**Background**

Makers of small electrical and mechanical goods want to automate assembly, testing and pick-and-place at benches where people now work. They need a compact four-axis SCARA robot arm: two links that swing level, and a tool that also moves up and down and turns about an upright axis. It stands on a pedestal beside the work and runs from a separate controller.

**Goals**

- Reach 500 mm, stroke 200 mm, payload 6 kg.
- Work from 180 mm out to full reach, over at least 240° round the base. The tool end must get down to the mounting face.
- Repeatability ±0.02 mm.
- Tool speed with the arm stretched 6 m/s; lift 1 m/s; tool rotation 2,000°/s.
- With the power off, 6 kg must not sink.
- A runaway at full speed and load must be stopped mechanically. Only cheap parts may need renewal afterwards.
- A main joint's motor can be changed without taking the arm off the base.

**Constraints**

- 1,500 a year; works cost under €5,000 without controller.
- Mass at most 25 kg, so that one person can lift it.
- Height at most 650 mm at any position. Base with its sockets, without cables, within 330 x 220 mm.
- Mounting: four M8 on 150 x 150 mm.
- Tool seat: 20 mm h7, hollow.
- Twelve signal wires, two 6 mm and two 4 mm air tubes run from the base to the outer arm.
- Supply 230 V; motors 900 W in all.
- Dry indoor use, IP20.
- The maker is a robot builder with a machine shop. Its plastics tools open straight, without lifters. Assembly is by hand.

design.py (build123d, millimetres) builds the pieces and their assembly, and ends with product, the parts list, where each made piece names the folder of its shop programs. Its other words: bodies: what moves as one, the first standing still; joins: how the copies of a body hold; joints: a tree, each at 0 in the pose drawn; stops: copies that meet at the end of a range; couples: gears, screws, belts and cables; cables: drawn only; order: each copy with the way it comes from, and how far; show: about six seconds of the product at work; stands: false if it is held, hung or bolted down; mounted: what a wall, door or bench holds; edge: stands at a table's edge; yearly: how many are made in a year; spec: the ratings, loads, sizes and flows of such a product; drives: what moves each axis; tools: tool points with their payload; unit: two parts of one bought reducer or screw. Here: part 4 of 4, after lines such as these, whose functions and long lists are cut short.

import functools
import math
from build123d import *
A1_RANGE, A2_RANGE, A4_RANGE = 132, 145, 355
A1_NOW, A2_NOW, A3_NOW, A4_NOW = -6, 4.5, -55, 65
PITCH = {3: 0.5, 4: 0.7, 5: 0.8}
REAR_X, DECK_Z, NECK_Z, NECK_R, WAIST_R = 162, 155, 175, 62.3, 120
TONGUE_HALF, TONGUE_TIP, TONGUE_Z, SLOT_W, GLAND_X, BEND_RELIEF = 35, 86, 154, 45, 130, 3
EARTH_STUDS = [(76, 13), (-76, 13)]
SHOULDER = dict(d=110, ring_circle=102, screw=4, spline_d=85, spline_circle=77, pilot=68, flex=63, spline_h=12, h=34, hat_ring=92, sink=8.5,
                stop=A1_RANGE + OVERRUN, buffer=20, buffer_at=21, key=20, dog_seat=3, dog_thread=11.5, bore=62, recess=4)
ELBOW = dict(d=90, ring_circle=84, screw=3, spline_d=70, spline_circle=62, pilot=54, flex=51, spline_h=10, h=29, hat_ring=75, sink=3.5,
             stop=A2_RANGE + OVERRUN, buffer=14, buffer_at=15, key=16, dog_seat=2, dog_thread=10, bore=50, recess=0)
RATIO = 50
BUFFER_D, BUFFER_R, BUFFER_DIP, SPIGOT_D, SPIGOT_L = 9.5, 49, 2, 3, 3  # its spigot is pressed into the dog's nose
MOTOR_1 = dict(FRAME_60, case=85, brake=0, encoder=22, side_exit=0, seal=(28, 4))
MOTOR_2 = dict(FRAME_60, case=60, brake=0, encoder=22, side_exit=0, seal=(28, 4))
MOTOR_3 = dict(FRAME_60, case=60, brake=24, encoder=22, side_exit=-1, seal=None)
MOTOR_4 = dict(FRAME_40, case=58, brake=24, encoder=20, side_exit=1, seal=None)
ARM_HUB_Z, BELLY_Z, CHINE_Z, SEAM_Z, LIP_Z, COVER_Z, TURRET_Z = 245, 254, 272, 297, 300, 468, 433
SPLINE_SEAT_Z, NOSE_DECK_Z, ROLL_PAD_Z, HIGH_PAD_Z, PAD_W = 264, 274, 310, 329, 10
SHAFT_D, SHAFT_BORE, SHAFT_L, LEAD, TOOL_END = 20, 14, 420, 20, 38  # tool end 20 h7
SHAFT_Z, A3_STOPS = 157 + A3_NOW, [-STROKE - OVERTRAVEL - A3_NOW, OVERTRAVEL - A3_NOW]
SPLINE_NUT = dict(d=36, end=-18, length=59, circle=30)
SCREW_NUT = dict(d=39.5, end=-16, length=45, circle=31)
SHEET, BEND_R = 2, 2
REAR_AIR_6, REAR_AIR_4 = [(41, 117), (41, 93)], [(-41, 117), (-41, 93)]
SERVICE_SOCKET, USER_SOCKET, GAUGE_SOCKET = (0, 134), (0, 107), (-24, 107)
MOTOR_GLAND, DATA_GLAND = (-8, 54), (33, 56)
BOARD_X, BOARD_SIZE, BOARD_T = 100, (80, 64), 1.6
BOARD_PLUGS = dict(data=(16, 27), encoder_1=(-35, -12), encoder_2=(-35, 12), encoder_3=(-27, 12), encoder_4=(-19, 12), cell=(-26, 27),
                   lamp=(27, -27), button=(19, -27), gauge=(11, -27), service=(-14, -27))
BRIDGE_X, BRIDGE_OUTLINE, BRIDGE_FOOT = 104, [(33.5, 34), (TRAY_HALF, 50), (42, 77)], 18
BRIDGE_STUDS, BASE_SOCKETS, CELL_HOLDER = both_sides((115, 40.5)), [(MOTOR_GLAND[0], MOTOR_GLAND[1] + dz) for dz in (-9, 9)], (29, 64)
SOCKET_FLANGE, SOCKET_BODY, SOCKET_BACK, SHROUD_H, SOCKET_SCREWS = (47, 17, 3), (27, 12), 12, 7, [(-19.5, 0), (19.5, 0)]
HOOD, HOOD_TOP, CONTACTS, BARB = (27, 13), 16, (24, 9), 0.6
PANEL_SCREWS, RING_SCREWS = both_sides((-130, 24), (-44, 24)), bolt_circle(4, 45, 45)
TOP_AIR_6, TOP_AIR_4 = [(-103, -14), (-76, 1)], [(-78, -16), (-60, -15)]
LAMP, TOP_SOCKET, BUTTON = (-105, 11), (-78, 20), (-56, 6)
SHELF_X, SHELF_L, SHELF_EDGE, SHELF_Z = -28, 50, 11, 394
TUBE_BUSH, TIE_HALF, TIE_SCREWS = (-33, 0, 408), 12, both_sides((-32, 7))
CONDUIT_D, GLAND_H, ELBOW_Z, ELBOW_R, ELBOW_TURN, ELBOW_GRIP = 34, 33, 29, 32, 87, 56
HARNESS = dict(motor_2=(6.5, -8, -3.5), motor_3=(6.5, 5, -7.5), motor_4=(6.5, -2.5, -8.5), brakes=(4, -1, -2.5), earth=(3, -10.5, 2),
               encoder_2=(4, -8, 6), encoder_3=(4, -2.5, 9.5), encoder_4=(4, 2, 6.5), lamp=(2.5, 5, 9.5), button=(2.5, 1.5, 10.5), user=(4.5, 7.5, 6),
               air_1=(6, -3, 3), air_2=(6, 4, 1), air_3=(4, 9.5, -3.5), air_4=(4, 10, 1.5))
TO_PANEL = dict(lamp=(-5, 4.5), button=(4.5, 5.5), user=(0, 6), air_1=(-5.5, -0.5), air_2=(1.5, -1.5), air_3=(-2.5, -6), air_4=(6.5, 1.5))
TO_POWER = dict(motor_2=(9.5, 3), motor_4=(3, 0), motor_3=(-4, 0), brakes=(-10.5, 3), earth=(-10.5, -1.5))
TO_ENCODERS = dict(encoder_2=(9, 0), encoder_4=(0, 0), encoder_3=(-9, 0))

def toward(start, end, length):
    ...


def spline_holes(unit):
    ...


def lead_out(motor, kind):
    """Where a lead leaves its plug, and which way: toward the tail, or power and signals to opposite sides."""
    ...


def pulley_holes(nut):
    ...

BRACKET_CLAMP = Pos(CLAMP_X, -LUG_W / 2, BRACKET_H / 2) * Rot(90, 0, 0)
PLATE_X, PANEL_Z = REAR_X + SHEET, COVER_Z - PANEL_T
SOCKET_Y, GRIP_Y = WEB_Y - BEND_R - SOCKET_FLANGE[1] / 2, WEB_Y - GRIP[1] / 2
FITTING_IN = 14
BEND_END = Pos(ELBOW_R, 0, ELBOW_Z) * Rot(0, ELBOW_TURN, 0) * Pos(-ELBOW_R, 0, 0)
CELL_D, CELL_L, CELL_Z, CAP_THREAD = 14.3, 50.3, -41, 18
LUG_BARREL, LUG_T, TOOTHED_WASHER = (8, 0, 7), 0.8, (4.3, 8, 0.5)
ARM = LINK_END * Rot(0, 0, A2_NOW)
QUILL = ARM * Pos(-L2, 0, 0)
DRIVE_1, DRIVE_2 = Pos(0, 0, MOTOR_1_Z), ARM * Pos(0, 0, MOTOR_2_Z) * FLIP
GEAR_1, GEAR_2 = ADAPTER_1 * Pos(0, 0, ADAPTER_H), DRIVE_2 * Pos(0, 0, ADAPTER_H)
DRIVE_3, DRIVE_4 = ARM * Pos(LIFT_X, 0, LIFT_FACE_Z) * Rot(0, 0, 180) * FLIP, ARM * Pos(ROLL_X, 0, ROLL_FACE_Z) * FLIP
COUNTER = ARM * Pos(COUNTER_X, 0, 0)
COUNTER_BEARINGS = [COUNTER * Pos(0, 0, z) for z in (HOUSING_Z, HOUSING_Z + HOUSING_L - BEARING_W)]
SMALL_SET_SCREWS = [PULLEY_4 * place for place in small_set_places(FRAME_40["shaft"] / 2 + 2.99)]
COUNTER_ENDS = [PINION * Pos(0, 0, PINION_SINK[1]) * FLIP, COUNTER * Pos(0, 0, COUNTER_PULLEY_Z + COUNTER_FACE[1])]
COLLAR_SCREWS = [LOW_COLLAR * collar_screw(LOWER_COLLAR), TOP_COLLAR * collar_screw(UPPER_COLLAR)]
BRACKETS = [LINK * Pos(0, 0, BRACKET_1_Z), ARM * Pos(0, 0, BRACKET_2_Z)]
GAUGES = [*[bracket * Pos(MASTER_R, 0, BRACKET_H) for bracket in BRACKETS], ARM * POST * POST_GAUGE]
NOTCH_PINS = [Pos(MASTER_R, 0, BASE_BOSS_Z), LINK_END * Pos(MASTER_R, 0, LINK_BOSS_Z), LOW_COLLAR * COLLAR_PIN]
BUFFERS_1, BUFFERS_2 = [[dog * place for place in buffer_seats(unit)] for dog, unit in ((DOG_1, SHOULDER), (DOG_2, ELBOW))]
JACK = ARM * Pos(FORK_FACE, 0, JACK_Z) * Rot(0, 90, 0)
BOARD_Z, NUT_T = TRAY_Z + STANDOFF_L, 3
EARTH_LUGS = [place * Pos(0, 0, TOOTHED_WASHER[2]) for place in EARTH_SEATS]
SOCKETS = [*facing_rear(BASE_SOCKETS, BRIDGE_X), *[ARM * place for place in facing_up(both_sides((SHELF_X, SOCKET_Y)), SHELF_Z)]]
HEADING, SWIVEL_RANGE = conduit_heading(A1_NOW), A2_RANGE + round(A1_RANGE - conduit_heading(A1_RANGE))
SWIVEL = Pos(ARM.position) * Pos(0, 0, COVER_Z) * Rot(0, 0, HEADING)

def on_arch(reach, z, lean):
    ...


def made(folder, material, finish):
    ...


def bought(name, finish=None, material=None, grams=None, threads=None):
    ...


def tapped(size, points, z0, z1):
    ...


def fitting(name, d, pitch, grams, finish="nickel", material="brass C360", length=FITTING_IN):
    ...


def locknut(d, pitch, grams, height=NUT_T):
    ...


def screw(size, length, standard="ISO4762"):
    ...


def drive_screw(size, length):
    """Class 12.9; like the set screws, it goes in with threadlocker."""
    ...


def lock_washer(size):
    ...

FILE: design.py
def motor_parts(joint, body, motor, name, grams):
    """A servo motor's parts, with the grams of housing, stator, rotor, a bearing, encoder and brake."""
    centre = tapped(5, [(0, 0)], motor["shaft_l"], motor["shaft_l"] - 11) if motor["shaft"] > 10 else None
    rows = [("motor housing", [body], "black paint", "aluminium A380", None), ("stator", [body], "copper", "electrical steel M270-35A", None),
            ("rotor", [f"{joint.lower()} rotor"], "steel", "steel C45", centre), ("motor bearing", 2 * [body], "steel", "bearing steel 100Cr6", None),
            ("encoder", [body], "dark grey plastic", "PBT-GF30", None), ("brake", [body], "blackened steel", "mild steel S235", None)]
    seal = [(f"{joint} shaft seal", [body], bought(name, "black rubber", "rubber NBR", 2))] if motor["seal"] else []
    return [(f"{joint} {part}", bodies, bought(name, finish, material, mass, threads)) for (part, bodies, finish, material, threads), mass in zip(rows, grams)] + seal


def reducer_parts(joint, body, unit, name, grams):
    rows = [("circular spline", body, tapped(unit["screw"], spline_holes(unit), 0, 8.5)), ("bearing inner ring", body, None), ("bearing outer ring", "link", None),
            ("flexspline", "link", None), ("wave generator", f"{joint.lower()} rotor", None)]
    return [(f"{joint} {part}", [on], bought(name, "steel", "alloy steel 42CrMo4", mass, threads)) for (part, on, threads), mass in zip(rows, grams)]


def connector_parts(name, body, rating, coding, colour):
    return [(f"{name} socket", [body], bought(f"flange socket, 18 poles, {rating}, coding {coding}", "black plastic", "PA6 V0", 12, tapped(3, SOCKET_SCREWS, 0, SOCKET_FLANGE[2]))),
            (f"{name} plug", [body], bought(f"latching plug, 18 poles, {rating}, coding {coding}", f"{colour} plastic", "PA6 V0", 9))]


CONNECTORS, POWER_POLES = ("Lower supply", "Upper supply", "Encoder", "Harness"), "400 V 9 A, earth first"
WHITE, CAST, ALLOY, STAINLESS, RACE = "#f4f4f4 paint", "aluminium A356", "aluminium 6061-T6", "stainless steel 303", "bearing steel 100Cr6"
BALL_SCREW, BALL_SPLINE = "ball screw spline shaft 20 x 20 x 420 with rotary ball screw nut", "rotary ball spline nut 20"
SWIVEL_UNIT = "swivel flange with 90 degree elbow for corrugated conduit NW29"
CELL_UNIT, TOOTHED = "panel holder M20 for one AA cell, with lead and plug", bought("toothed lock washer DIN 6798 A 4.3", "zinc steel", "spring steel", 0.2)
BOTH_PANELS = 2 * ["base"] + 2 * ["arm"]

PARTS = [
    ("Base", ["base"], {**made("base", CAST, WHITE), "threads": [{"male": False, "d": 4, "pitch": PITCH[4], "from": [REAR_X, y, z], "to": [REAR_X - 7, y, z]} for y, z in EARTH_STUDS]}),
    ("Inner link", ["link"], made("inner_link", CAST, WHITE)),
    ("Arm frame", ["arm"], made("arm_frame", CAST, WHITE)),
    ("Nose pan", ["arm"], made("nose_pan", CAST, WHITE)),
    ("Arm cover", ["arm"], made("arm_cover", "PC-ABS", "#f4f4f4 plastic")),
    ("Cover boss", 5 * ["arm"], made("cover_boss", "PC-ABS", "#f4f4f4 plastic")),
    ("Link lid", ["link"], made("link_lid", "aluminium 5052-H32", WHITE)),
    ("Shoulder adapter", ["base"], made("shoulder_adapter", ALLOY, "aluminium")),
    ("Elbow adapter", ["arm"], made("elbow_adapter", ALLOY, "aluminium")),
    ("Centring flange", ["base"], made("centring_flange", ALLOY, "aluminium")),
    ("Shoulder stop dog", ["link"], made("shoulder_dog", "steel C45", "blackened steel")),
    ("Elbow stop dog", ["link"], made("elbow_dog", "steel C45", "blackened steel")),
    ("Shoulder stop buffer", 2 * ["link"], made("shoulder_buffer", "aluminium 3003-H14", "aluminium")),
    ("Stop buffer", 2 * ["link"], made("elbow_buffer", "aluminium 3003-H14", "aluminium")),
    ("Nut carrier", ["arm"], made("nut_carrier", ALLOY, "aluminium")),
    ("Spline pulley", ["spline nut"], made("spline_pulley", ALLOY, "aluminium")),
    ("Ball nut pulley", ["ball nut"], made("screw_pulley", ALLOY, "aluminium")),
    ("Lift pulley", ["lift rotor"], {**made("lift_pulley", ALLOY, "aluminium"), "set": True}),
    ("Small pulley", ["roll rotor"], {**made("small_pulley", ALLOY, "aluminium"), "set": True}),
    ("Roll pinion", ["countershaft"], {**made("roll_pinion", ALLOY, "aluminium"), "set": True}),
    ("Countershaft pulley", ["countershaft"], made("counter_pulley", ALLOY, "aluminium")),
    ("Lift pulley rim", 2 * ["lift rotor"], made("lift_rim", ALLOY, "aluminium")),
    ("Small pulley rim", 2 * ["roll rotor"], made("small_rim", ALLOY, "aluminium")),
    ("Pinion rim", 2 * ["countershaft"], made("pinion_rim", ALLOY, "aluminium")),
    ("Countershaft", ["countershaft"], made("countershaft", "alloy steel 42CrMo4", "blackened steel")),
    ("Countershaft housing", ["arm"], made("counter_housing", ALLOY, "aluminium")),
    ("Lift motor plate", ["arm"], made("lift_motor_plate", "mild steel S235", "zinc steel")),
    ("Roll motor plate", ["arm"], made("roll_motor_plate", "mild steel S235", "zinc steel")),
    ("Lower collar", ["shaft"], made("lower_collar", STAINLESS, "stainless steel")),
    ("Upper collar", ["shaft"], made("upper_collar", STAINLESS, "stainless steel")),
    ("Mastering bracket", ["link", "arm"], made("mastering_bracket", ALLOY, "aluminium")),
    ("Mastering post", ["arm"], made("mastering_post", ALLOY, "aluminium")),
    ("Notch pin", ["base", "link", "shaft"], made("notch_pin", STAINLESS, "stainless steel")),
    ("Connector plate", ["base"], made("connector_plate", "steel DC01", "zinc steel")),
    ("Gland plate", ["base"], made("gland_plate", "steel DC01", "zinc steel")),
    ("Board tray", ["base"], made("board_tray", "mild steel S235", "zinc steel")),
    ("Socket bracket", ["base"], made("socket_bracket", "mild steel S235", "zinc steel")),
    ("Top panel", ["arm"], made("top_panel", "mild steel S235", "zinc steel")),
    ("Panel leg", ["arm"], made("panel_leg", "mild steel S235", "zinc steel")),
    ("Power leg", ["arm"], made("power_leg", "mild steel S235", "zinc steel")),
    ("Leg brace", ["arm"], made("leg_brace", "steel DC01", "zinc steel")),
    ("Harness plate", ["arm"], made("harness_plate", "steel DC01", "zinc steel")),
    ("Feedback board", ["base"], made("feedback_board", "FR4", "green plastic")),
    *motor_parts("Shoulder", "base", MOTOR_1, "AC servo motor 230 V 400 W, 60 mm flange, with shaft seal and absolute encoder", (330, 530, 290, 33, 85)),
    *motor_parts("Elbow", "arm", MOTOR_2, "AC servo motor 230 V 200 W, 60 mm flange, with shaft seal and absolute encoder", (290, 300, 210, 33, 85)),
    *motor_parts("Lift", "arm", MOTOR_3, "AC servo motor 230 V 200 W, 60 mm flange, with 24 V brake and absolute encoder", (290, 300, 230, 33, 85, 430)),
    *motor_parts("Roll", "arm", MOTOR_4, "AC servo motor 230 V 100 W, 40 mm flange, with 24 V brake and absolute encoder", (170, 130, 90, 8, 60, 230)),
    *reducer_parts("Shoulder", "base", SHOULDER, "strain wave reducer size 25, 50:1, hat type with sealed crossed roller bearing", (210, 330, 490, 140, 140)),
    *reducer_parts("Elbow", "arm", ELBOW, "strain wave reducer size 20, 50:1, hat type with sealed crossed roller bearing", (125, 200, 280, 100, 105)),
    ("Spline shaft", ["shaft"], bought(BALL_SCREW, "steel", RACE, 465)),
    ("Ball nut", ["ball nut"], bought(BALL_SCREW, "steel", RACE, 240, tapped(4, pulley_holes(SCREW_NUT), SCREW_NUT["end"], SCREW_NUT["end"] + 8))),
    ("Ball nut ring", ["arm"], bought(BALL_SCREW, "steel", RACE, 150)),
    ("Spline nut", ["spline nut"], bought(BALL_SPLINE, "steel", RACE, 190, tapped(4, pulley_holes(SPLINE_NUT), SPLINE_NUT["end"], SPLINE_NUT["end"] + 8))),
    ("Spline nut ring", ["arm"], bought(BALL_SPLINE, "steel", RACE, 140)),
    ("Lift belt", ["arm"], bought("toothed belt 375-3M-12", "black rubber", "rubber CR", 10)),
    ("First roll belt", ["arm"], bought("toothed belt 447-3M-12", "black rubber", "rubber CR", 12)),
    ("Second roll belt", ["arm"], bought("high-torque toothed belt 270-5M-20", "black rubber", "rubber CR", 20)),
    ("Bearing inner ring", 2 * ["countershaft"], bought("BEARING 6001")),
    ("Bearing outer ring", 2 * ["arm"], bought("BEARING 6001")),
    ("Motor seal", ["base", "arm"], bought("ORING 50x1.5")),
    ("Centring seal", ["base"], bought("ORING 60x1")),
    ("Shoulder spline seal", ["base"], bought("ORING 69x1")),
    ("Shoulder hat seal", ["link"], bought("ORING 92x1.5")),
    ("Elbow spline seal", ["arm"], bought("ORING 55x1")),
    ("Elbow hat seal", ["link"], bought("ORING 75x1.5")),
    ("Upper buffer", ["shaft"], bought("polyurethane buffer ring 19.4 x 32 x 3", "#c9a25a plastic", "TPU", 2)),
    ("Lower buffer", ["arm"], bought("polyurethane buffer ring 21 x 31.8 x 3", "black rubber", "TPU", 2)),
    ("Countershaft key", 2 * ["countershaft"], bought("parallel key DIN 6885 A 3 x 3 x 10", "steel", "steel C45", 0.7)),
    ("Countershaft end washer", 2 * ["countershaft"], bought("shaft end washer 4.3 x 14 x 1.5", "zinc steel", "mild steel S235", 1.6)),
    ("Shaft end washer", ["shoulder rotor", "elbow rotor", "lift rotor"], bought("shaft end washer 5.5 x 20 x 2", "zinc steel", "mild steel S235", 5)),
    ("Gauge cartridge", ["link", "arm", "arm"], bought("mastering gauge cartridge 8 mm", "stainless steel", STAINLESS, 6)),
    ("Swivel flange", ["arm"], bought(SWIVEL_UNIT, "nickel", ALLOY, 35, tapped(3, RING_SCREWS, 0, 7))),
    ("Swivel nut", ["swivel"], bought(SWIVEL_UNIT, "nickel", ALLOY, 35)),
    ("Conduit elbow", ["swivel"], bought(SWIVEL_UNIT, "black plastic", "PA6", 65)),
    ("Conduit gland", ["base"], fitting("straight gland M32 for corrugated conduit NW29", 32, 1.5, 45, "black plastic", "PA6", 12)),
    ("Motor cable gland", ["base"], fitting("EMC cable gland M32 with two-hole insert", 32, 1.5, 95, length=10)),
    ("Data cable gland", ["base"], fitting("EMC cable gland M16", 16, 1.5, 30, length=10)),
    ("Service socket", ["base"], fitting("service socket M20 with cap", 20, 1, 16, "black plastic", "PA6")),
    ("User socket", ["base"], fitting("user signal socket M20, 12 poles, 30 V 1.5 A, with cap", 20, 1, 55)),
    ("Small socket", ["base", "arm"], fitting("signal socket M12, 12 poles, 30 V 1.5 A, with cap", 12, 1, 14)),
    ("Brake button", ["arm"], fitting("brake release push button M12, 24 V 2 A", 12, 1, 12)),
    ("Lamp", ["arm"], fitting("signal lamp M22, amber, 24 V 0.5 W", 22, 1, 14, "#e0a840 plastic", "PC", 10)),
    ("Large air bulkhead", BOTH_PANELS, fitting("push-in bulkhead union for 6 mm tube", 12, 1, 16)),
    ("Small air bulkhead", BOTH_PANELS, fitting("push-in bulkhead union for 4 mm tube", 10, 1, 12)),
    ("Large air plug", BOTH_PANELS, bought("push-in blanking plug 6 mm", "#e4e4e4 plastic", "PP", 1)),
    ("Small air plug", BOTH_PANELS, bought("push-in blanking plug 4 mm", "#e4e4e4 plastic", "PP", 1)),
    ("Motor gland locknut", ["base"], locknut(32, 1.5, 13, 5)),
    ("Conduit locknut", ["base"], locknut(32, 1.5, 13, 5)),
    ("Data gland locknut", ["base"], locknut(16, 1.5, 3)),
    ("Lamp locknut", ["arm"], locknut(22, 1, 6)),
    ("Socket locknut", 2 * ["base"], locknut(20, 1, 4)),
    ("Locknut M12", 3 * ["base"] + 4 * ["arm"], locknut(12, 1, 1.5)),
    ("Locknut M10", BOTH_PANELS, locknut(10, 1, 1.2)),
    ("Holder locknut", ["base"], locknut(20, 1, 4)),
    *connector_parts("Lower supply", "base", POWER_POLES, "A", "#d8d8d0"),
    *connector_parts("Upper supply", "base", POWER_POLES, "B", "dark grey"),
    *connector_parts("Encoder", "arm", "50 V 3 A", "C", "#3a8f4a"),
    *connector_parts("Harness", "arm", POWER_POLES, "D", "orange"),
    ("Cell holder", ["base"], bought(CELL_UNIT, "black plastic", "PA6", 10, [{"male": True, "d": 20, "pitch": 1, "from": [0, 0, 0], "to": [0, 0, -FITTING_IN]},
                                                                           {"male": True, "d": CAP_THREAD, "pitch": 1, "from": [0, 0, 3], "to": [0, 0, 9]}])),
    ("Holder cap", ["base"], bought("screw cap M18 with contact spring for the cell holder", "black plastic", "PA6", 2,
                                    [{"male": False, "d": CAP_THREAD, "pitch": 1, "from": [0, 0, 3], "to": [0, 0, 9]}])),
    ("Backup cell", ["base"], bought("primary cell ER14505, size AA, 3.6 V 2.6 Ah", "#7a3f9a plastic", "stainless steel 304", 18)),
    ("Harness bush", ["base"], bought("slit multi-hole cable insert 26.5 x 8, 15 holes", "black rubber", "rubber NBR", 3)),
    ("Tube bush", ["arm"], bought("slit multi-hole cable insert 19 x 8, 7 holes", "black rubber", "rubber NBR", 2)),
    ("Power bush", ["arm"], bought("slit multi-hole cable insert 32 x 15 x 8, 5 holes", "black rubber", "rubber NBR", 3)),
    ("Encoder bush", ["arm"], bought("slit multi-hole cable insert 32 x 15 x 8, 3 holes", "black rubber", "rubber NBR", 4)),
    ("Cable tie", ["arm"], bought("cable tie 4.6 x 150", "black plastic", "PA6", 1)),
    ("Lead tie", 2 * ["arm"], bought("releasable cable tie 4.6 x 150", "black plastic", "PA6", 1)),
    ("Tag tie", 2 * ["base"], bought("cable tie 3.6 x 150", "black plastic", "PA6", 0.6)),
    ("Conduit tag", ["base"], bought("label carrier 62 x 16 for cable ties", "black plastic", "PA6", 3)),
    ("Earth lug", 4 * ["base"] + ["arm"], bought("flag ring terminal M4, 1.5 mm2", "tin", "copper", 1)),
    ("Dowel", 4 * ["arm"], bought("ISO2338 4x10")),
    ("Adapter dowel", 4 * ["base"] + 4 * ["arm"], bought("hardened parallel pin ISO 8734 4 x 16", "steel", RACE, 1.6)),
    ("Cover insert", 5 * ["arm"], bought("INSERT M3x5.7")),
    ("Leg clinch nut", 4 * ["arm"], bought("CLINCH M3")),
    ("Brace clinch nut", 4 * ["arm"], bought("CLINCH M3")),
    ("Harness clinch nut", 2 * ["arm"], bought("CLINCH M3")),
    ("Plate clinch nut", 4 * ["base"], bought("CLINCH M3")),
    ("Tray clinch nut", 2 * ["base"], bought("CLINCH M4")),
    ("Standoff", 4 * ["base"], bought("STANDOFF M3x8")),
    ("Tray earth stud", 3 * ["base"], bought("STUD M4x10")),
    ("Bracket stud", 2 * ["base"], bought("STUD M4x10")),
    ("Tray earth nut", 3 * ["base"], bought("ISO4032 M4")),
    ("Bracket nut", 2 * ["base"], bought("ISO4032 M4")),
    ("Earth nut", 2 * ["base"], bought("ISO4032 M4")),
    ("Earth washer", 2 * ["base"], TOOTHED),
    ("Toothed washer", 4 * ["base"] + ["arm"], TOOTHED),
    ("Lid lock washer", 4 * ["link"], lock_washer(3)),
    ("Leg lock washer", 4 * ["arm"], lock_washer(4)),
    ("Plate lock washer", 6 * ["base"], lock_washer(4)),
    ("Deck lock washer", 3 * ["base"], lock_washer(4)),
    ("Tray lock washer", 2 * ["base"], lock_washer(4)),
    ("Countershaft lock washer", 2 * ["countershaft"], lock_washer(4)),
    ("Shaft end lock washer", ["shoulder rotor", "elbow rotor", "lift rotor"], lock_washer(5)),
    ("Lift plate washer", 4 * ["arm"], bought("ISO7089 M4")),
    ("Roll plate washer", 4 * ["arm"], bought("ISO7089 M4")),
    ("Housing washer", 4 * ["arm"], bought("ISO7089 M4")),
    ("Floor washer", 2 * ["base"], bought("ISO7089 M8", "blackened steel")),
    ("Floor bolt", 2 * ["base"], bought("floor screw, socket head M8, class 8.8, long enough for the pedestal", "blackened steel", "bolt steel 23MnB4", 17)),
    ("Earth stud", 2 * ["base"], screw(4, 16, "ROD")),
    ("Small pulley set screw", 2 * ["roll rotor"], screw(3, 3, "ISO4026")),
    ("Gauge set screw", ["arm"], screw(3, 3, "ISO4026")),
    ("Lid screw", 4 * ["link"], screw(3, 8, "ISO7380")),
    ("Panel screw", 4 * ["arm"], screw(3, 8)),
    ("Harness plate screw", 2 * ["arm"], screw(3, 8, "ISO7380")),
    ("Swivel screw", 4 * ["arm"], screw(3, 10, "ISO7380")),
    ("Post screw", 2 * ["arm"], screw(3, 8, "ISO7380")),
    ("Board screw", 4 * ["base"], screw(3, 6, "ISO7380")),
    ("Brace screw", 4 * ["arm"], screw(3, 6, "ISO7380")),
    ("Socket screw", 4 * ["base"] + 4 * ["arm"], screw(3, 6, "ISO7380")),
    ("Shoulder ring screw", 8 * ["link"], drive_screw(4, 30)),
    ("Shoulder dog screw", 4 * ["link"], drive_screw(4, 35)),
    ("Shoulder spline screw", 8 * ["base"], drive_screw(4, 16)),
    ("Shoulder mount screw", 6 * ["base"], drive_screw(5, 20)),
    ("Shoulder motor screw", 4 * ["base"], drive_screw(5, 20)),
    ("Elbow ring screw", 8 * ["link"], drive_screw(3, 25)),
    ("Elbow dog screw", 4 * ["link"], drive_screw(3, 30)),
    ("Elbow spline screw", 8 * ["arm"], drive_screw(3, 20)),
    ("Elbow mount screw", 6 * ["arm"], drive_screw(5, 20)),
    ("Elbow motor screw", 4 * ["arm"], drive_screw(5, 16)),
    ("Shaft end screw", ["shoulder rotor", "elbow rotor", "lift rotor"], drive_screw(5, 12)),
    ("Spline ring screw", 6 * ["arm"], drive_screw(4, 16)),
    ("Spline pulley screw", 4 * ["spline nut"], drive_screw(4, 16)),
    ("Carrier screw", 4 * ["arm"], drive_screw(4, 20)),
    ("Ball nut ring screw", 6 * ["arm"], drive_screw(4, 16)),
    ("Ball nut pulley screw", 4 * ["ball nut"], drive_screw(4, 10)),
    ("Collar screw", 2 * ["shaft"], screw(4, 12)),
    ("Lift plate screw", 4 * ["arm"], drive_screw(4, 16)),
    ("Lift motor screw", 4 * ["arm"], drive_screw(5, 12)),
    ("Roll plate screw", 4 * ["arm"], drive_screw(4, 16)),
    ("Roll motor screw", 4 * ["arm"], drive_screw(4, 10)),
    ("Housing screw", 4 * ["arm"], drive_screw(4, 16)),
    ("Jack screw", ["arm"], drive_screw(4, 20)),
    ("Countershaft end screw", 2 * ["countershaft"], drive_screw(4, 10)),
    ("Pan screw", 4 * ["arm"], screw(3, 12)),
    ("Cover screw", 4 * ["arm"], screw(3, 20)),
    ("Nose screw", ["arm"], screw(3, 40)),
    ("Leg screw", 4 * ["arm"], screw(4, 10)),
    ("Arm earth screw", ["arm"], screw(4, 10)),
    ("Base earth screw", ["base"], screw(4, 8)),
    ("Bracket screw", 2 * ["link"] + 2 * ["arm"], screw(3, 10)),
    ("Gauge clamp screw", ["link", "arm"], screw(3, 12)),
    ("Plate screw", 6 * ["base"], screw(4, 8)),
    ("Deck screw", 3 * ["base"], screw(4, 10)),
    ("Tray screw", 2 * ["base"], screw(4, 8)),
    ("Gland plate screw", 4 * ["base"], screw(3, 6)),
]
BODIES = {}
for part, bodies, _ in PARTS:
    for number, body in enumerate(bodies, 1):
        BODIES.setdefault(body, []).append(f"{part}-{number}")


def copies(name, *numbers):
    """The numbered copies of a piece, or all of them."""
    count = next(len(bodies) for part, bodies, _ in PARTS if part == name)
    return [f"{name}-{k}" for k in numbers or range(1, count + 1)]


def pressed(name, into, *numbers):
    return [[copy, into, "press"] for copy in copies(name, *numbers)]


def point(place, offset=(0, 0, 0)):
    return [round(value, 3) for value in (place * Pos(offset)).position]


def way(place, direction=(0, 0, 1)):
    return [round(value, 5) for value in (place * Pos(direction)).position - place.position]


# ======== Order of assembly
ABOVE, BELOW, REAR, FRONT = [0, 0, 1], [0, 0, -1], [1, 0, 0], [-1, 0, 0]


def put(name, side=ABOVE, travel=60, *numbers):
    return {"put": [name] if name[0] == "@" else copies(name, *numbers), "from": side, "travel": travel}


def put_unit(names, side=ABOVE, travel=60):
    return {"put": [copy for name in names for copy in (copies(name) if "-" not in name else [name])], "from": side, "travel": travel}


def group(name, *steps):
    return {"group": name, "steps": list(steps)}


def looped(name):  # an endless belt is hung over the rim of its small pulley while its other end is free; the large pulley has no rim, and slides into it
    return {"put": copies(name), "in_place": "threaded"}


def motor(joint):
    return [part for part, _, facts in PARTS if part.startswith(joint) and "servo" in facts.get("bought", "")]


def reducer(joint):
    return [f"{joint} {part}" for part in ("circular spline", "bearing inner ring", "bearing outer ring", "flexspline")]


def rimmed(name, rim):
    return group(name.lower(), put(name), put(rim, BELOW, 20, 1), put(rim, ABOVE, 30, 2))


def socketed(number):
    socket = SOCKETS[number - 1]
    return [put(f"{CONNECTORS[number - 1]} socket", way(socket), 20), put("Socket screw", way(socket, BELOW), 20, 2 * number - 1, 2 * number)]


def buffered(name, seats, out):
    """Each buffer goes up or down into the track, and is pressed along it into the dog's nose."""
    return [{"put": [copy], "path": [way(place, (0, 0, SPIGOT_L + 0.2)), [0, 0, out]]} for copy, place in zip(copies(name), seats)]


def plugged(name, bush, number):
    """An arm's plug and its leads' bush go in through the cover's opening, past the leg's tab; the tie waits in the leg's slots."""
    inward = way(ARM, (0, -16 if number == 1 else 16, 0))
    return [{"put": copies(name), "path": [[0, 0, HOOD_TOP], inward, [0, 0, 70]]}, {"put": copies(bush), "path": [inward, [0, 0, 60]]}, {"put": copies("Lead tie", number), "in_place": "tied"}]


def mastering(number):
    bracket = BRACKETS[number - 1]
    return [put("Mastering bracket", way(bracket, REAR), 40, number), put("Bracket screw", way(bracket, REAR), 40, 2 * number - 1, 2 * number),
            put("Gauge cartridge", ABOVE, 20, number), put("Gauge clamp screw", way(bracket * BRACKET_CLAMP), 20, number)]


ORDER = [
    put("Inner link"), put("Notch pin", ABOVE, 20, 2), put("Link lid", BELOW, 30), put("Lid lock washer", BELOW, 30), put("Lid screw", BELOW, 30),
    # Shoulder drive, into the link from below
    group("shoulder reducer", put_unit(reducer("Shoulder")), put("Shoulder hat seal", ABOVE, 10), put("Shoulder spline seal", BELOW, 10)),
    put("@shoulder reducer", BELOW), put("Shoulder ring screw", BELOW), put("Shoulder stop dog", BELOW), put("Shoulder dog screw", BELOW), *buffered("Shoulder stop buffer", BUFFERS_1, -30),
    put("Shoulder adapter", BELOW), put("Shoulder spline screw", BELOW),
    # Elbow drive, into the link from above
    group("elbow reducer", put_unit(reducer("Elbow")), put("Elbow hat seal", BELOW, 10), put("Elbow spline seal", ABOVE, 10)),
    put("@elbow reducer"), put("Elbow ring screw"), put("Elbow stop dog"), put("Elbow dog screw"), *buffered("Stop buffer", BUFFERS_2, 30),
    put("Elbow adapter"), put("Elbow spline screw"),
    group("elbow motor", put_unit(motor("Elbow")), put("Motor seal", BELOW, 40, 2), put("Elbow wave generator", BELOW),
          put("Shaft end washer", BELOW, 20, 2), put("Shaft end lock washer", BELOW, 20, 2), put("Shaft end screw", BELOW, 20, 2)),
    put("@elbow motor"), put("Elbow motor screw", ABOVE, 100),
    # Base
    group("base", put("Base"), put("Adapter dowel", ABOVE, 30, 1, 2, 3, 4), put("Notch pin", ABOVE, 20, 1), put("Earth stud", REAR, 20), put("Earth washer", REAR, 20), put("Earth nut", REAR, 20)),
    put("@base", BELOW, 140), put("Shoulder mount screw", BELOW, 180), *mastering(1),
    # The shoulder's motor goes in last, and comes out with the link in place
    group("centring flange", put("Centring flange"), put("Centring seal", ABOVE, 10)),
    group("shoulder motor", put_unit(motor("Shoulder")), put("Motor seal", ABOVE, 40, 1), put("@centring flange"),
          put("Shoulder wave generator"), put("Shaft end washer", ABOVE, 20, 1), put("Shaft end lock washer", ABOVE, 20, 1), put("Shaft end screw", ABOVE, 20, 1)),
    put("@shoulder motor", BELOW, 210), put("Shoulder motor screw", BELOW, 190),
    # Outer arm, on the bench
    group("countershaft", put("Countershaft"), put_unit(["Bearing inner ring-1", "Bearing outer ring-1"], BELOW, 40), put("Countershaft housing"),
          put_unit(["Bearing inner ring-2", "Bearing outer ring-2"], ABOVE, 40)),
    rimmed("Roll pinion", "Pinion rim"), rimmed("Small pulley", "Small pulley rim"), rimmed("Lift pulley", "Lift pulley rim"),
    group("countershaft unit", put("@countershaft"), put("Countershaft key", way(COUNTER, REAR), 10), put("@roll pinion", BELOW, 30), put("Housing washer"), put("Countershaft pulley", ABOVE, 30),
          *[put(name, way(COUNTER_ENDS[k - 1]), 20, k) for k in (1, 2) for name in ("Countershaft end washer", "Countershaft lock washer", "Countershaft end screw")]),
    group("roll motor", put_unit(motor("Roll")), put("Roll motor plate", BELOW, 30), put("Roll motor screw", ABOVE, 120), put("@small pulley", BELOW, 30),
          *[put("Small pulley set screw", way(SMALL_SET_SCREWS[k - 1]), 35, k) for k in (1, 2)], looped("First roll belt")),
    group("lift motor", put_unit(motor("Lift")), put("Lift motor plate", BELOW, 40), put("Lift motor screw", ABOVE, 120), put("@lift pulley", BELOW, 40),
          put("Shaft end washer", BELOW, 20, 3), put("Shaft end lock washer", BELOW, 20, 3), put("Shaft end screw", BELOW, 20, 3), looped("Lift belt")),
    group("ball screw", put_unit(["Spline shaft", "Ball nut", "Ball nut ring"]), put("Nut carrier", ABOVE, 200), put("Ball nut ring screw", BELOW, 250),
          put("Ball nut pulley", BELOW, 230), put("Ball nut pulley screw", BELOW, 230)),
    group("nose pan", put("Nose pan"), put("Lower buffer", BELOW, 10), put("Mastering post", BELOW, 20), put("Post screw", ABOVE, 30),
          put("Gauge cartridge", way(GAUGES[2]), 20, 3), put("Gauge set screw", BELOW, 10)),
    group("lower collar", put("Lower collar"), put("Notch pin", way(NOTCH_PINS[2]), 10, 3)),
    group("outer arm", put("Arm frame"), put("Adapter dowel", BELOW, 30, 5, 6, 7, 8), put("Dowel", BELOW, 30, 3, 4), put("Dowel", ABOVE, 20, 1, 2),
          put_unit(["Spline nut", "Spline nut ring"], BELOW, 70), put("Spline ring screw", BELOW, 40), put("@countershaft unit", ABOVE, 110),
          # The spline pulley goes up into the second belt with the housing slid forward; the jack screw sets the tension, and the housing's screws keep it
          looped("Second roll belt"), put("Spline pulley", BELOW, 30), put("Spline pulley screw", BELOW, 30), put("Jack screw", way(JACK), 25), put("Housing screw", ABOVE, 80),
          # Each motor brings its belt. The first roll belt comes down over the countershaft's pulley before the lift drive roofs it
          put("@roll motor", ABOVE, 100), put("Roll plate washer", ABOVE, 120), put("Roll plate screw", ABOVE, 120),
          put("@lift motor", ABOVE, 220), put("Lift plate washer", ABOVE, 200), put("Lift plate screw", ABOVE, 200),
          put("@ball screw", ABOVE, 320), put("Carrier screw", ABOVE, 200),
          put("@nose pan", BELOW, 150), put("Pan screw", BELOW, 150), put("@lower collar", BELOW), put("Collar screw", way(COLLAR_SCREWS[0]), 30, 1),
          put("Upper buffer", ABOVE, 30), put("Upper collar", ABOVE, 30), put("Collar screw", way(COLLAR_SCREWS[1]), 30, 2)),
    put("@outer arm", ABOVE, 250), put("Elbow mount screw", ABOVE, 150), *mastering(2),
    # Legs, cover and top panel. The arm's own leads are plugged into the motors and laid to the legs' sockets before the cover goes on.
    *[group(f"leg {k}", put(name), put("Leg clinch nut", BELOW, 10, k, k + 2), *socketed(k + 2)) for k, name in enumerate(("Panel leg", "Power leg"), 1)],
    put("@leg 1", ABOVE, 230), put("@leg 2", ABOVE, 230), put("Leg lock washer", ABOVE, 230), put("Leg screw", ABOVE, 230),
    group("brace", put("Leg brace"), put("Brace clinch nut", way(ARM, (0, -1, 0)), 10, 1, 2), put("Brace clinch nut", way(ARM, (0, 1, 0)), 10, 3, 4)),
    put("@brace", ABOVE, 150), put("Brace screw", way(ARM, (0, 1, 0)), 50, 1, 2), put("Brace screw", way(ARM, (0, -1, 0)), 50, 3, 4),
    put("Toothed washer", ABOVE, 230, 5), put("Earth lug", ABOVE, 230, 5), put("Arm earth screw", ABOVE, 230),
    group("cover", put("Arm cover"), put("Cover boss", BELOW, 20), put("Cover insert", BELOW, 20)), put("@cover", ABOVE, 240), put("Cover screw", BELOW, 70), put("Nose screw", BELOW, 80),
    # The harness is plugged in and clamped while the panel hangs beside the opening on the leads' loops
    *plugged("Encoder plug", "Encoder bush", 1), *plugged("Harness plug", "Power bush", 2),
    group("harness plate", put("Harness plate"), put("Harness clinch nut", BELOW, 20)),
    group("top panel", put("Top panel"), put_unit(["Swivel flange", "Swivel nut", "Conduit elbow"]), put("Swivel screw", BELOW, 20),
          put("@harness plate", BELOW, 20), put("Harness plate screw", ABOVE, 20), put("Lamp", ABOVE, 30), put("Lamp locknut", BELOW, 30),
          put("Brake button", ABOVE, 30), put("Small socket", ABOVE, 30, 2), put("Large air bulkhead", ABOVE, 30, 3, 4), put("Small air bulkhead", ABOVE, 30, 3, 4),
          put("Locknut M12", BELOW, 30, 4, 5, 6, 7), put("Locknut M10", BELOW, 30, 3, 4), put("Large air plug", ABOVE, 30, 3, 4), put("Small air plug", ABOVE, 30, 3, 4),
          put("Tube bush", BELOW, 20), {"put": copies("Cable tie"), "in_place": "tied"}),
    put("@top panel", ABOVE, 80), put("Panel screw", ABOVE, 60),
    # Connector plate
    group("socket bracket", put("Socket bracket"), *socketed(1), *socketed(2)),
    group("tray", put("Board tray"), put("Tray clinch nut", FRONT, 15), put("Standoff", BELOW, 15), put("Tray earth stud", BELOW, 15), put("Bracket stud", BELOW, 15),
          put("Toothed washer", ABOVE, 30, 1, 2, 3), put("Earth lug", ABOVE, 30, 1, 2, 3), put("Tray earth nut", ABOVE, 30), put("Feedback board", ABOVE, 30), put("Board screw", ABOVE, 30),
          put("@socket bracket", ABOVE, 30), put("Bracket nut", ABOVE, 80), put("Cell holder", REAR, 80), put("Holder locknut", FRONT)),
    group("gland plate", put("Gland plate"), put("Motor cable gland", REAR, 20), put("Motor gland locknut", FRONT, 20), put("Data cable gland", REAR, 20), put("Data gland locknut", FRONT, 20)),
    group("connector plate", put("Connector plate"), put("Plate clinch nut", FRONT, 20), put("Conduit gland", ABOVE, 30), put("Conduit locknut", BELOW, 20), put("Harness bush", BELOW, 12),
          put("Service socket", REAR, 30), put("User socket", REAR, 30), {"put": copies("Socket locknut"), "path": [[-12.4, 0, 0], [0, 60, 0]]}, put("Small socket", REAR, 30, 1),
          put("Large air bulkhead", REAR, 30, 1, 2), put("Small air bulkhead", REAR, 30, 1, 2), put("Locknut M12", FRONT, 20, 1, 2, 3), put("Locknut M10", FRONT, 20, 1, 2),
          put("Large air plug", REAR, 30, 1, 2), put("Small air plug", REAR, 30, 1, 2),
          put("@tray", FRONT, 90), put("Tray lock washer", REAR, 40), put("Tray screw", REAR, 40)),
    put("@connector plate", REAR, 130), put("Plate lock washer", REAR, 50), put("Plate screw", REAR, 50), put("Deck lock washer", ABOVE, 50), put("Deck screw", ABOVE, 50),
    # The free end of the tray's earth wire is screwed to the casting through the open underside
    put("Toothed washer", BELOW, 160, 4), put("Earth lug", BELOW, 160, 4), put("Base earth screw", BELOW, 160),
    # Cell and controller's plugs go in through the hatch; the gland plate slides up the cables and closes it
    put("Backup cell", REAR, 130), put("Holder cap", REAR, 90), put("Lower supply plug", REAR, 90), put("Upper supply plug", REAR, 90),
    put("@gland plate", REAR, 50), put("Gland plate screw", REAR, 40),
    put("Conduit tag", REAR, 30), {"put": copies("Tag tie"), "in_place": "tied"}, put("Floor washer", ABOVE, 150), put("Floor bolt", ABOVE, 170),
]


# ======== Harness
def route(body, place, corners, radius):
    """A cable's points along straights with rounded corners."""
    corners = [Vector(corner) for corner in corners]
    points = [(corners[0], corners[1] - corners[0])]
    for before, corner, after in zip(corners, corners[1:], corners[2:]):
        reach = radius * math.tan(math.radians((corner - before).get_angle(after - corner)) / 2)
        points += [(toward(corner, before, reach), corner - before), (toward(corner, after, reach), after - corner)]
    points.append((corners[-1], corners[-1] - corners[-2]))
    return [[body, point(place, at), way(place, heading.normalized())] for at, heading in points]


ARCH_POINTS = [("base", 0, TONGUE_Z + SHEET + 10, 0), ("base", 0, 190, 0), ("base", 27, 350, 20), ("swivel", 188, 513, 70)]  # body, reach from the gland, height, lean


def arch(u=0, v=0):
    """From the gland to the elbow's socket, u toward the outside of the arch and v across it."""
    places = [(body, on_arch(*place)) for body, *place in ARCH_POINTS]
    places += [("swivel", SWIVEL * BEND_END * Pos(0, 0, z) * Rot(0, 180, 0)) for z in (ELBOW_GRIP, 21)]
    return [[body, point(place, (u, v, 0)), way(place)] for body, place in places]


BEND = 3.4  # the least radius of a lead, in diameters
# Under the swivel each lead hangs free in a loop, which lets the panel be lifted 160: where it falls (x, y), and its lowest z.
# The leads are torsion cable for 360 degrees a metre. They lie loose from the base's bush to the arm's, 0.85 m or more, so the swivel's half turn twists them by 210.
LOOPS = dict(motor_2=(21, 23, 372), motor_3=(32, 6, 361), motor_4=(43, 2, 362), brakes=(7, 16, 373), earth=(50, -1, 372),
             encoder_2=(37, 32, 374), encoder_3=(30, 28, 368), encoder_4=(22, 29, 374), lamp=(3, 36, 370), button=(10, 31, 377), user=(1, 30, 373),
             air_1=(13, 19, 365), air_2=(4, 21, 372), air_3=(-8, 1, 376), air_4=(1, 11, 378))
# What ends in a plug rises again (x, y), and arches at this z into its bush
RISES = dict(motor_2=(27, -24, 447), motor_3=(10, -41, 453), motor_4=(19, -36, 447), brakes=(-20, -44, 446), earth=(-8, -45, 441),
             encoder_2=(8, 42, 439), encoder_3=(-13, 44, 441), encoder_4=(-3, 43, 444))


def lead(name, finish, in_base, in_arm):
    """A lead or tube through the conduit. Its corners run up to the gland; from its loop it goes through a bush, to a plug or to the top panel."""
    (d, u, v), (x, y, low) = HARNESS[name], LOOPS[name]
    elbow = [["swivel", point(SWIVEL * BEND_END, (-u, v, 0)), way(SWIVEL * BEND_END, BELOW)], ["swivel", point(SWIVEL, (-u, v, ELBOW_Z)), BELOW]]
    rise = route("base", Pos(), [*in_base[:-1], (GLAND_X + u, v, in_base[-1]), (GLAND_X + u, v, TONGUE_Z - 4)], BEND * d)
    drop = route("arm", ARM, [(-u, v, PANEL_Z - 6), (-u, v, PANEL_Z - 18), (x, y, 402), (x, y, low), (*in_arm[0][:2], low), *in_arm], BEND * d)
    return {"d": d, "finish": finish, "through": rise + arch(u, v)[1:-1] + elbow + drop}


def cable(d, finish, *corners, radius=0):
    return {"d": d, "finish": finish, "through": route("base", Pos(), corners, radius or BEND * d)}


def pigtail(d, finish, side, dx, dy, z, *corners):
    """One of the arm's own leads, out of the back of a leg's socket and down to z."""
    x, y = SHELF_X + dx, side * SOCKET_Y + dy
    return {"d": d, "finish": finish, "through": route("arm", ARM, [(x, y, SHELF_Z - SOCKET_BACK), (x, y, z), *corners], BEND * d)}


def plug_of(drive, motor, kind, far, frame=ARM):
    """The last two corners of a motor's lead."""
    at, heading = lead_out(motor, kind)
    return [point(frame.inverse() * drive, at + heading * away) for away in (far, 0)]


def barrel(number, far, frame=Pos()):
    """The last two corners of an earth wire."""
    return [point(frame.inverse() * EARTH_LUGS[number - 1], Vector(LUG_BARREL) + (0, 0, away)) for away in (far, 0)]


def from_board(name, z):
    x, y = BOARD_PLUGS[name]
    return [(BOARD_X + x, y, BOARD_Z + BOARD_T), (BOARD_X + x, y, z)]


def from_socket(number, dy, x, dz=0):
    """Out of the back of a socket in the base."""
    y, z = BASE_SOCKETS[number - 1]
    return [(BRIDGE_X - SOCKET_BACK, y + dy, z + dz), (x, y + dy, z + dz)]


def to_plug(name):
    """Over the arch, and down through a leg's bush into the plug's hood."""
    (dx, dy), side = (TO_POWER | TO_ENCODERS)[name], -1 if name in TO_POWER else 1
    return [RISES[name], *[(SHELF_X + dx, side * GRIP_Y + dy, z) for z in (RISES[name][2], SHELF_Z + HOOD_TOP)]]


def to_panel(name, place, z, inside=FITTING_IN):
    return [(TUBE_BUSH[0] + TO_PANEL[name][0], TO_PANEL[name][1], z), (*place, z), (*place, COVER_Z - inside)]


def from_air(place, x, z):
    return [(REAR_X - 4, *place), (x, *place), z]


def floor_cable(number, dz, x, radius):
    """From its plug through the gland, and down over the pedestal's edge."""
    (y, z), middle = BASE_SOCKETS[number - 1], MOTOR_GLAND[1] + dz
    inside = route("base", Pos(), [(BRIDGE_X + HOOD_TOP, y, z), (BRIDGE_X + HOOD_TOP + 6, y, z), (PLATE_X - 14, y, middle), (PLATE_X, y, middle)], BEND * 11)
    return {"d": 11, "finish": "black rubber", "through": inside + route("base", Pos(), [(PLATE_X + 30, y, middle), (x, y, middle), (x, y, -21)], radius)}


POWER, SIGNAL, AIR, EARTH, INNER_X = "orange rubber", "dark grey rubber", "blue plastic", "#9bc53d plastic", PLATE_X - FITTING_IN
CABLES = [
    {"d": CONDUIT_D, "finish": "black corrugated plastic", "through": arch()},  # corrugated conduit NW29, drawn smooth
    # Through the conduit
    lead("motor_2", POWER, [*from_socket(1, 4, 66), (62, 3, 112), 128], to_plug("motor_2")),
    lead("motor_3", POWER, [*from_socket(2, 1, 41), (95, -11, 124), 119], to_plug("motor_3")),
    lead("motor_4", POWER, [*from_socket(2, -6, 44, -1), (96, -32, 122), 126], to_plug("motor_4")),
    lead("brakes", POWER, [*from_socket(2, 11, 61, 2), (98, -18, 101), 72], to_plug("brakes")),
    lead("earth", EARTH, [*barrel(3, 55)[::-1], 104], to_plug("earth")),

    lead("encoder_2", SIGNAL, [*from_board("encoder_2", 98), 138], to_plug("encoder_2")),
    lead("encoder_3", SIGNAL, [*from_board("encoder_3", 84), 138], to_plug("encoder_3")),
    lead("encoder_4", SIGNAL, [*from_board("encoder_4", 84), 121], to_plug("encoder_4")),
    lead("lamp", SIGNAL, [*from_board("lamp", 79), 101], to_panel("lamp", LAMP, 423, 20)),
    lead("button", SIGNAL, [*from_board("button", 78), 92], to_panel("button", BUTTON, 432)),
    lead("user", SIGNAL, [(INNER_X + 7, *USER_SOCKET), USER_SOCKET[1]], to_panel("user", TOP_SOCKET, 428)),
    lead("air_1", AIR, from_air(REAR_AIR_6[0], 128, 129), to_panel("air_1", TOP_AIR_6[0], 430, 6)),
    lead("air_2", AIR, from_air(REAR_AIR_6[1], 100, 113), to_panel("air_2", TOP_AIR_6[1], 435, 6)),
    lead("air_3", AIR, from_air(REAR_AIR_4[0], 136, 137), to_panel("air_3", TOP_AIR_4[0], 433, 6)),
    lead("air_4", AIR, from_air(REAR_AIR_4[1], 137, 108), to_panel("air_4", TOP_AIR_4[1], 441, 6)),
    # In the outer arm
    pigtail(6.5, POWER, -1, 10, -3, 355, *plug_of(DRIVE_2, MOTOR_2, "power", 44)),
    pigtail(6.5, POWER, -1, 0, -3, 353, (-58, -51, 363), *plug_of(DRIVE_3, MOTOR_3, "power", 31)),
    pigtail(5, POWER, -1, 11, 3.5, 368, *plug_of(DRIVE_4, MOTOR_4, "power", 22.5)),
    pigtail(3.5, POWER, -1, -8, -3, 372, (-48, -42, 365), *plug_of(DRIVE_3, MOTOR_3, "brake", 28)),
    pigtail(3.5, POWER, -1, 5, 2.5, 364, (-51, -25, 375), *plug_of(DRIVE_4, MOTOR_4, "brake", 6)),
    pigtail(3, EARTH, -1, -7, 4.5, 349, *barrel(5, 18, ARM)),
    pigtail(4, SIGNAL, 1, -1, -0.5, 364, *plug_of(DRIVE_2, MOTOR_2, "encoder", 17)),
    pigtail(4, SIGNAL, 1, -6, 3, 366, (-61, 41, 369), *plug_of(DRIVE_3, MOTOR_3, "encoder", 29)),
    pigtail(4, SIGNAL, 1, 9, 3, 378, (-26, 24, 364), (-67, 51, 375), *plug_of(DRIVE_4, MOTOR_4, "encoder", 12)),
    # In the base. The shoulder's leads lie in a loop under its motor, so that the connector plate can be drawn out with them plugged in.
    cable(6.5, POWER, *from_socket(1, -4, 64), (-22, -34, 30), (-21, 35, 30), *plug_of(DRIVE_1, MOTOR_1, "power", 52, Pos())),
    cable(4, SIGNAL, *from_board("encoder_1", 36), (-14, -18, 42), (-14, 36, 42), *plug_of(DRIVE_1, MOTOR_1, "encoder", 16, Pos())),
    cable(5, SIGNAL, *from_board("data", 42), (140, 31, 44), (151, *DATA_GLAND), (PLATE_X + 10, *DATA_GLAND)),
    cable(3, SIGNAL, *from_board("service", 100), (107, 25, 126), (INNER_X + 3, 32, SERVICE_SOCKET[1]), (INNER_X + 3, 10, SERVICE_SOCKET[1])),
    cable(3, SIGNAL, *from_board("gauge", 34), (111, -38, 48), (111, -38, GAUGE_SOCKET[1]), (135, *GAUGE_SOCKET), (INNER_X, *GAUGE_SOCKET)),
    cable(2, SIGNAL, *from_board("cell", 40), (48, CELL_HOLDER[0], 46), (48, *CELL_HOLDER), (BRIDGE_X + CELL_Z - 4, *CELL_HOLDER)),
    cable(3, EARTH, *from_socket(1, -11, 64), (68, -50, 48), *barrel(2, 24)),
    # The casting's earth wire is 290 long, and its service loop lets the plate come out 180
    cable(3, EARTH, *barrel(1, 80)[::-1], (48, -56, 101), (48, -56, 31), *barrel(4, 109)),
    # To the controller
    floor_cable(1, -5.6, 272, 54),
    floor_cable(2, 5.6, 284, 66),
    cable(8, "#2e9e3a plastic", (PLATE_X + 10, *DATA_GLAND), (285, *DATA_GLAND), (285, DATA_GLAND[0], -21), radius=72),
]


def pose(a1, a2, a3, a4, seconds):
    return {"move": {"A1": a1, "A2": a2, "A3": a3, "A4": a4}, "seconds": seconds}


def turning(name, on, moves, place, **more):
    return {"name": name, "type": "hinge", "on": on, "moves": moves, "at": point(place), "axis": ABOVE, **more}


product = {
    "name": "SCARA robot, 500 mm reach, 200 mm stroke, 6 kg",
    "yearly": 1500,
    "pieces": {name: facts for name, _, facts in PARTS},
    "bodies": BODIES,
    "joins": [
        *pressed("Adapter dowel", "Base-1", 1, 2, 3, 4), *pressed("Adapter dowel", "Arm frame-1", 5, 6, 7, 8), *pressed("Dowel", "Arm frame-1"),
        *pressed("Notch pin", "Base-1", 1), *pressed("Notch pin", "Inner link-1", 2), *pressed("Notch pin", "Lower collar-1", 3),
        *[[pulley, rim, "stake"] for pulley, name in (("Lift pulley-1", "Lift pulley rim"), ("Small pulley-1", "Small pulley rim"), ("Roll pinion-1", "Pinion rim")) for rim in copies(name)],
        *pressed("Shoulder stop buffer", "Shoulder stop dog-1"), *pressed("Stop buffer", "Elbow stop dog-1"),
        *pressed("Bearing inner ring", "Countershaft-1"), *pressed("Bearing outer ring", "Countershaft housing-1"),
        *pressed("Leg clinch nut", "Panel leg-1", 1, 3), *pressed("Leg clinch nut", "Power leg-1", 2, 4), *pressed("Harness clinch nut", "Harness plate-1"),
        *pressed("Brace clinch nut", "Leg brace-1"), *pressed("Bracket stud", "Board tray-1"),
        *pressed("Plate clinch nut", "Connector plate-1"), *pressed("Tray clinch nut", "Board tray-1"), *pressed("Standoff", "Board tray-1"),
        *pressed("Tray earth stud", "Board tray-1"),
        *[join for boss, insert in zip(copies("Cover boss"), copies("Cover insert")) for join in ([boss, "Arm cover-1", "glue"], [insert, boss, "press"])],
        *pressed("Upper buffer", "Spline shaft-1"), ["Lower buffer-1", "Nose pan-1", "glue"], *pressed("Harness bush", "Conduit gland-1"),
        *[[f"{name} plug-1", f"{name} socket-1", "snap"] for name in CONNECTORS],
        # The unions' collets grip the plugs
        *[[f"{size} air plug-{k}", f"{size} air bulkhead-{k}", "press"] for size in ("Large", "Small") for k in range(1, 5)],
        ["Lower collar-1", "Spline shaft-1", "clamp"], ["Upper collar-1", "Spline shaft-1", "clamp"],
        ["Mastering bracket-1", "Gauge cartridge-1", "clamp"], ["Mastering bracket-2", "Gauge cartridge-2", "clamp"],
        ["Cable tie-1", "Harness plate-1", "tie"], ["Cable tie-1", "Tube bush-1", "tie"], *[[tie, "Conduit tag-1", "tie"] for tie in copies("Tag tie")],
        ["Lead tie-1", "Panel leg-1", "tie"], ["Lead tie-1", "Encoder bush-1", "tie"], ["Lead tie-2", "Power leg-1", "tie"], ["Lead tie-2", "Power bush-1", "tie"],
    ],
    "joints": [
        turning("A1", "base", "link", GEAR_1, range=[-A1_RANGE - A1_NOW, A1_RANGE - A1_NOW]),
        turning("A2", "link", "arm", GEAR_2, range=[-A2_RANGE - A2_NOW, A2_RANGE - A2_NOW]),
        turning("A4", "arm", "spline nut", QUILL * Pos(0, 0, SPLINE_SEAT_Z), range=[-A4_RANGE - A4_NOW, A4_RANGE - A4_NOW]),
        # From buffer to buffer; the controller's limits lie OVERTRAVEL inside each, and leave the whole STROKE
        {"name": "A3", "type": "slide", "on": "spline nut", "moves": "shaft", "at": point(QUILL, (0, 0, SPLINE_SEAT_Z)), "axis": ABOVE, "range": A3_STOPS},
        turning("shoulder rotor", "base", "shoulder rotor", DRIVE_1),
        turning("elbow rotor", "arm", "elbow rotor", DRIVE_2),
        turning("ball nut", "arm", "ball nut", QUILL * Pos(0, 0, HIGH_PAD_Z)),
        turning("lift rotor", "arm", "lift rotor", DRIVE_3),
        turning("countershaft", "arm", "countershaft", COUNTER_BEARINGS[0]),
        turning("roll rotor", "arm", "roll rotor", DRIVE_4),
        turning("swivel", "arm", "swivel", SWIVEL, range=[A2_NOW - SWIVEL_RANGE, A2_NOW + SWIVEL_RANGE]),
    ],
    "stops": [{"joint": "A3", "at": A3_STOPS[1], "between": ["Lower collar-1", "Lower buffer-1"]},
              {"joint": "A3", "at": A3_STOPS[0], "between": ["Upper buffer-1", "Ball nut-1"]}],
    "couples": [
        {"follows": "shoulder rotor", "drive": "A1", "ratio": -RATIO, "between": ["Shoulder wave generator-1", "Shoulder flexspline-1"], "unit": True},
        {"follows": "elbow rotor", "drive": "A2", "ratio": RATIO, "between": ["Elbow wave generator-1", "Elbow flexspline-1"], "unit": True},
        # The ball nut turns with A4 as well, driven by the lift motor, so that a roll doesn't lift the shaft; only its share for A3 is listed
        {"follows": "ball nut", "drive": "A3", "ratio": -360 / LEAD, "between": ["Ball nut-1", "Spline shaft-1"], "unit": True},
        {"follows": "lift rotor", "drive": "ball nut", "between": ["Lift pulley-1", "Ball nut pulley-1"], "belt": "Lift belt-1"},
        {"follows": "countershaft", "drive": "A4", "between": ["Roll pinion-1", "Spline pulley-1"], "belt": "Second roll belt-1"},
        {"follows": "roll rotor", "drive": "countershaft", "between": ["Small pulley-1", "Countershaft pulley-1"], "belt": "First roll belt-1"},
        # The conduit's own stiffness turns the swivel toward the base, so it follows A1 a little too
        {"follows": "swivel", "drive": "A2", "ratio": -1, "cable": True},
    ],
    "drives": [
        {"joint": "A1", "by": ["Shoulder stator-1", "Shoulder rotor-1"], "rated": 48, "peak": 127, "speed": 420, "brake": False},
        {"joint": "A2", "by": ["Elbow stator-1", "Elbow rotor-1"], "rated": 24, "peak": 72, "speed": 700, "brake": False},
        {"joint": "A3", "by": ["Lift stator-1", "Lift rotor-1"], "rated": 150, "peak": 450, "speed": 1100, "brake": True, "with": "A4"},
        {"joint": "A4", "by": ["Roll stator-1", "Roll rotor-1"], "rated": 3.2, "peak": 6.8, "speed": 2400, "brake": True},
    ],
    "tools": [{"on": "Spline shaft-1", "at": point(QUILL, (0, 0, SHAFT_Z)), "payload_kg": 6}],
    # Electrics. The servo amplifiers, the 24 V supply and the two-channel stop circuit are in the controller. A stop first brakes the arm by its motors,
    # then takes the torque off and drops the brakes; without power, relays short the motors' windings, so that A1 and A2 don't coast.
    # Rail 325 V DC, pulsed, from the amplifiers through the two black cables to the sockets behind the gland plate: the lower (coding A) for motor 1, 2.8 A (8.4 peak), and motor 2, 1.6 A (4.8);
    # the upper (coding B) for motor 3, 1.6 A (4.8, which its amplifier limits to 2.7 for 450 N of thrust), and motor 4, 1.1 A (3.3, limited to 2.3 for 6.8 N m of roll).
    # Orange screened leads, four cores of 0.75 mm2 (0.34 on motor 4's own short lead); those of motors 2 to 4 pass the plug on the -y leg (coding D).
    # The amplifiers limit each motor's current and trip on its heating; the motors shed their heat into the castings.
    # Rail 24 V 0.6 A from the controller's brake output, through the upper socket and a thin orange lead of its own: lift brake 0.3 A, roll brake 0.25 A.
    # Rail 24 V 0.3 A through the green cable to the feedback board: its 5 V converter feeds the four encoders (0.1 A each; grey leads, those of the arm through the plug on the +y leg, coding C).
    # Each encoder's RS-485 pair runs straight over the board and on through the green cable to its own amplifier; a fifth pair serves the board's processor,
    # whose transistor drives the lamp (20 mA) and whose inputs read the brake button, the mastering gauge's socket and the service socket (grey leads).
    # Rail 3.6 V from the cell keeps the encoders' turn counts: at 0.2 mA, 18 months without power. A capacitor on the board bridges a change of the cell.
    # Protective earth (green and yellow, one wire to a terminal, each on a toothed washer): lower socket to the tray, tray to the base casting, tray to the arm frame.
    # User lines: twelve signal wires and four air tubes, rear plate to top panel.
    "cables": CABLES,
    "order": ORDER,
    "show": [pose(35, 60, 40, 90, 1.2), pose(35, 60, -85, 90, 0.6), pose(35, 60, 40, 90, 0.6),
             pose(-25, -75, 40, -180, 1.6), pose(-25, -75, -85, -180, 0.6), pose(-25, -75, 40, -180, 0.6), pose(0, 0, 0, 0, 1)],
    "stands": False,
    "mounted": ["Base-1", *copies("Floor bolt")],
    # It is bolted to a pedestal, over whose rear edge the cables hang; at full stroke the shaft ends 43 below its top.
    "edge": [1, 0, 175],
    "spec": {"grams": 20000, "volts": 230, "watts": 900, "ip": 20},
}
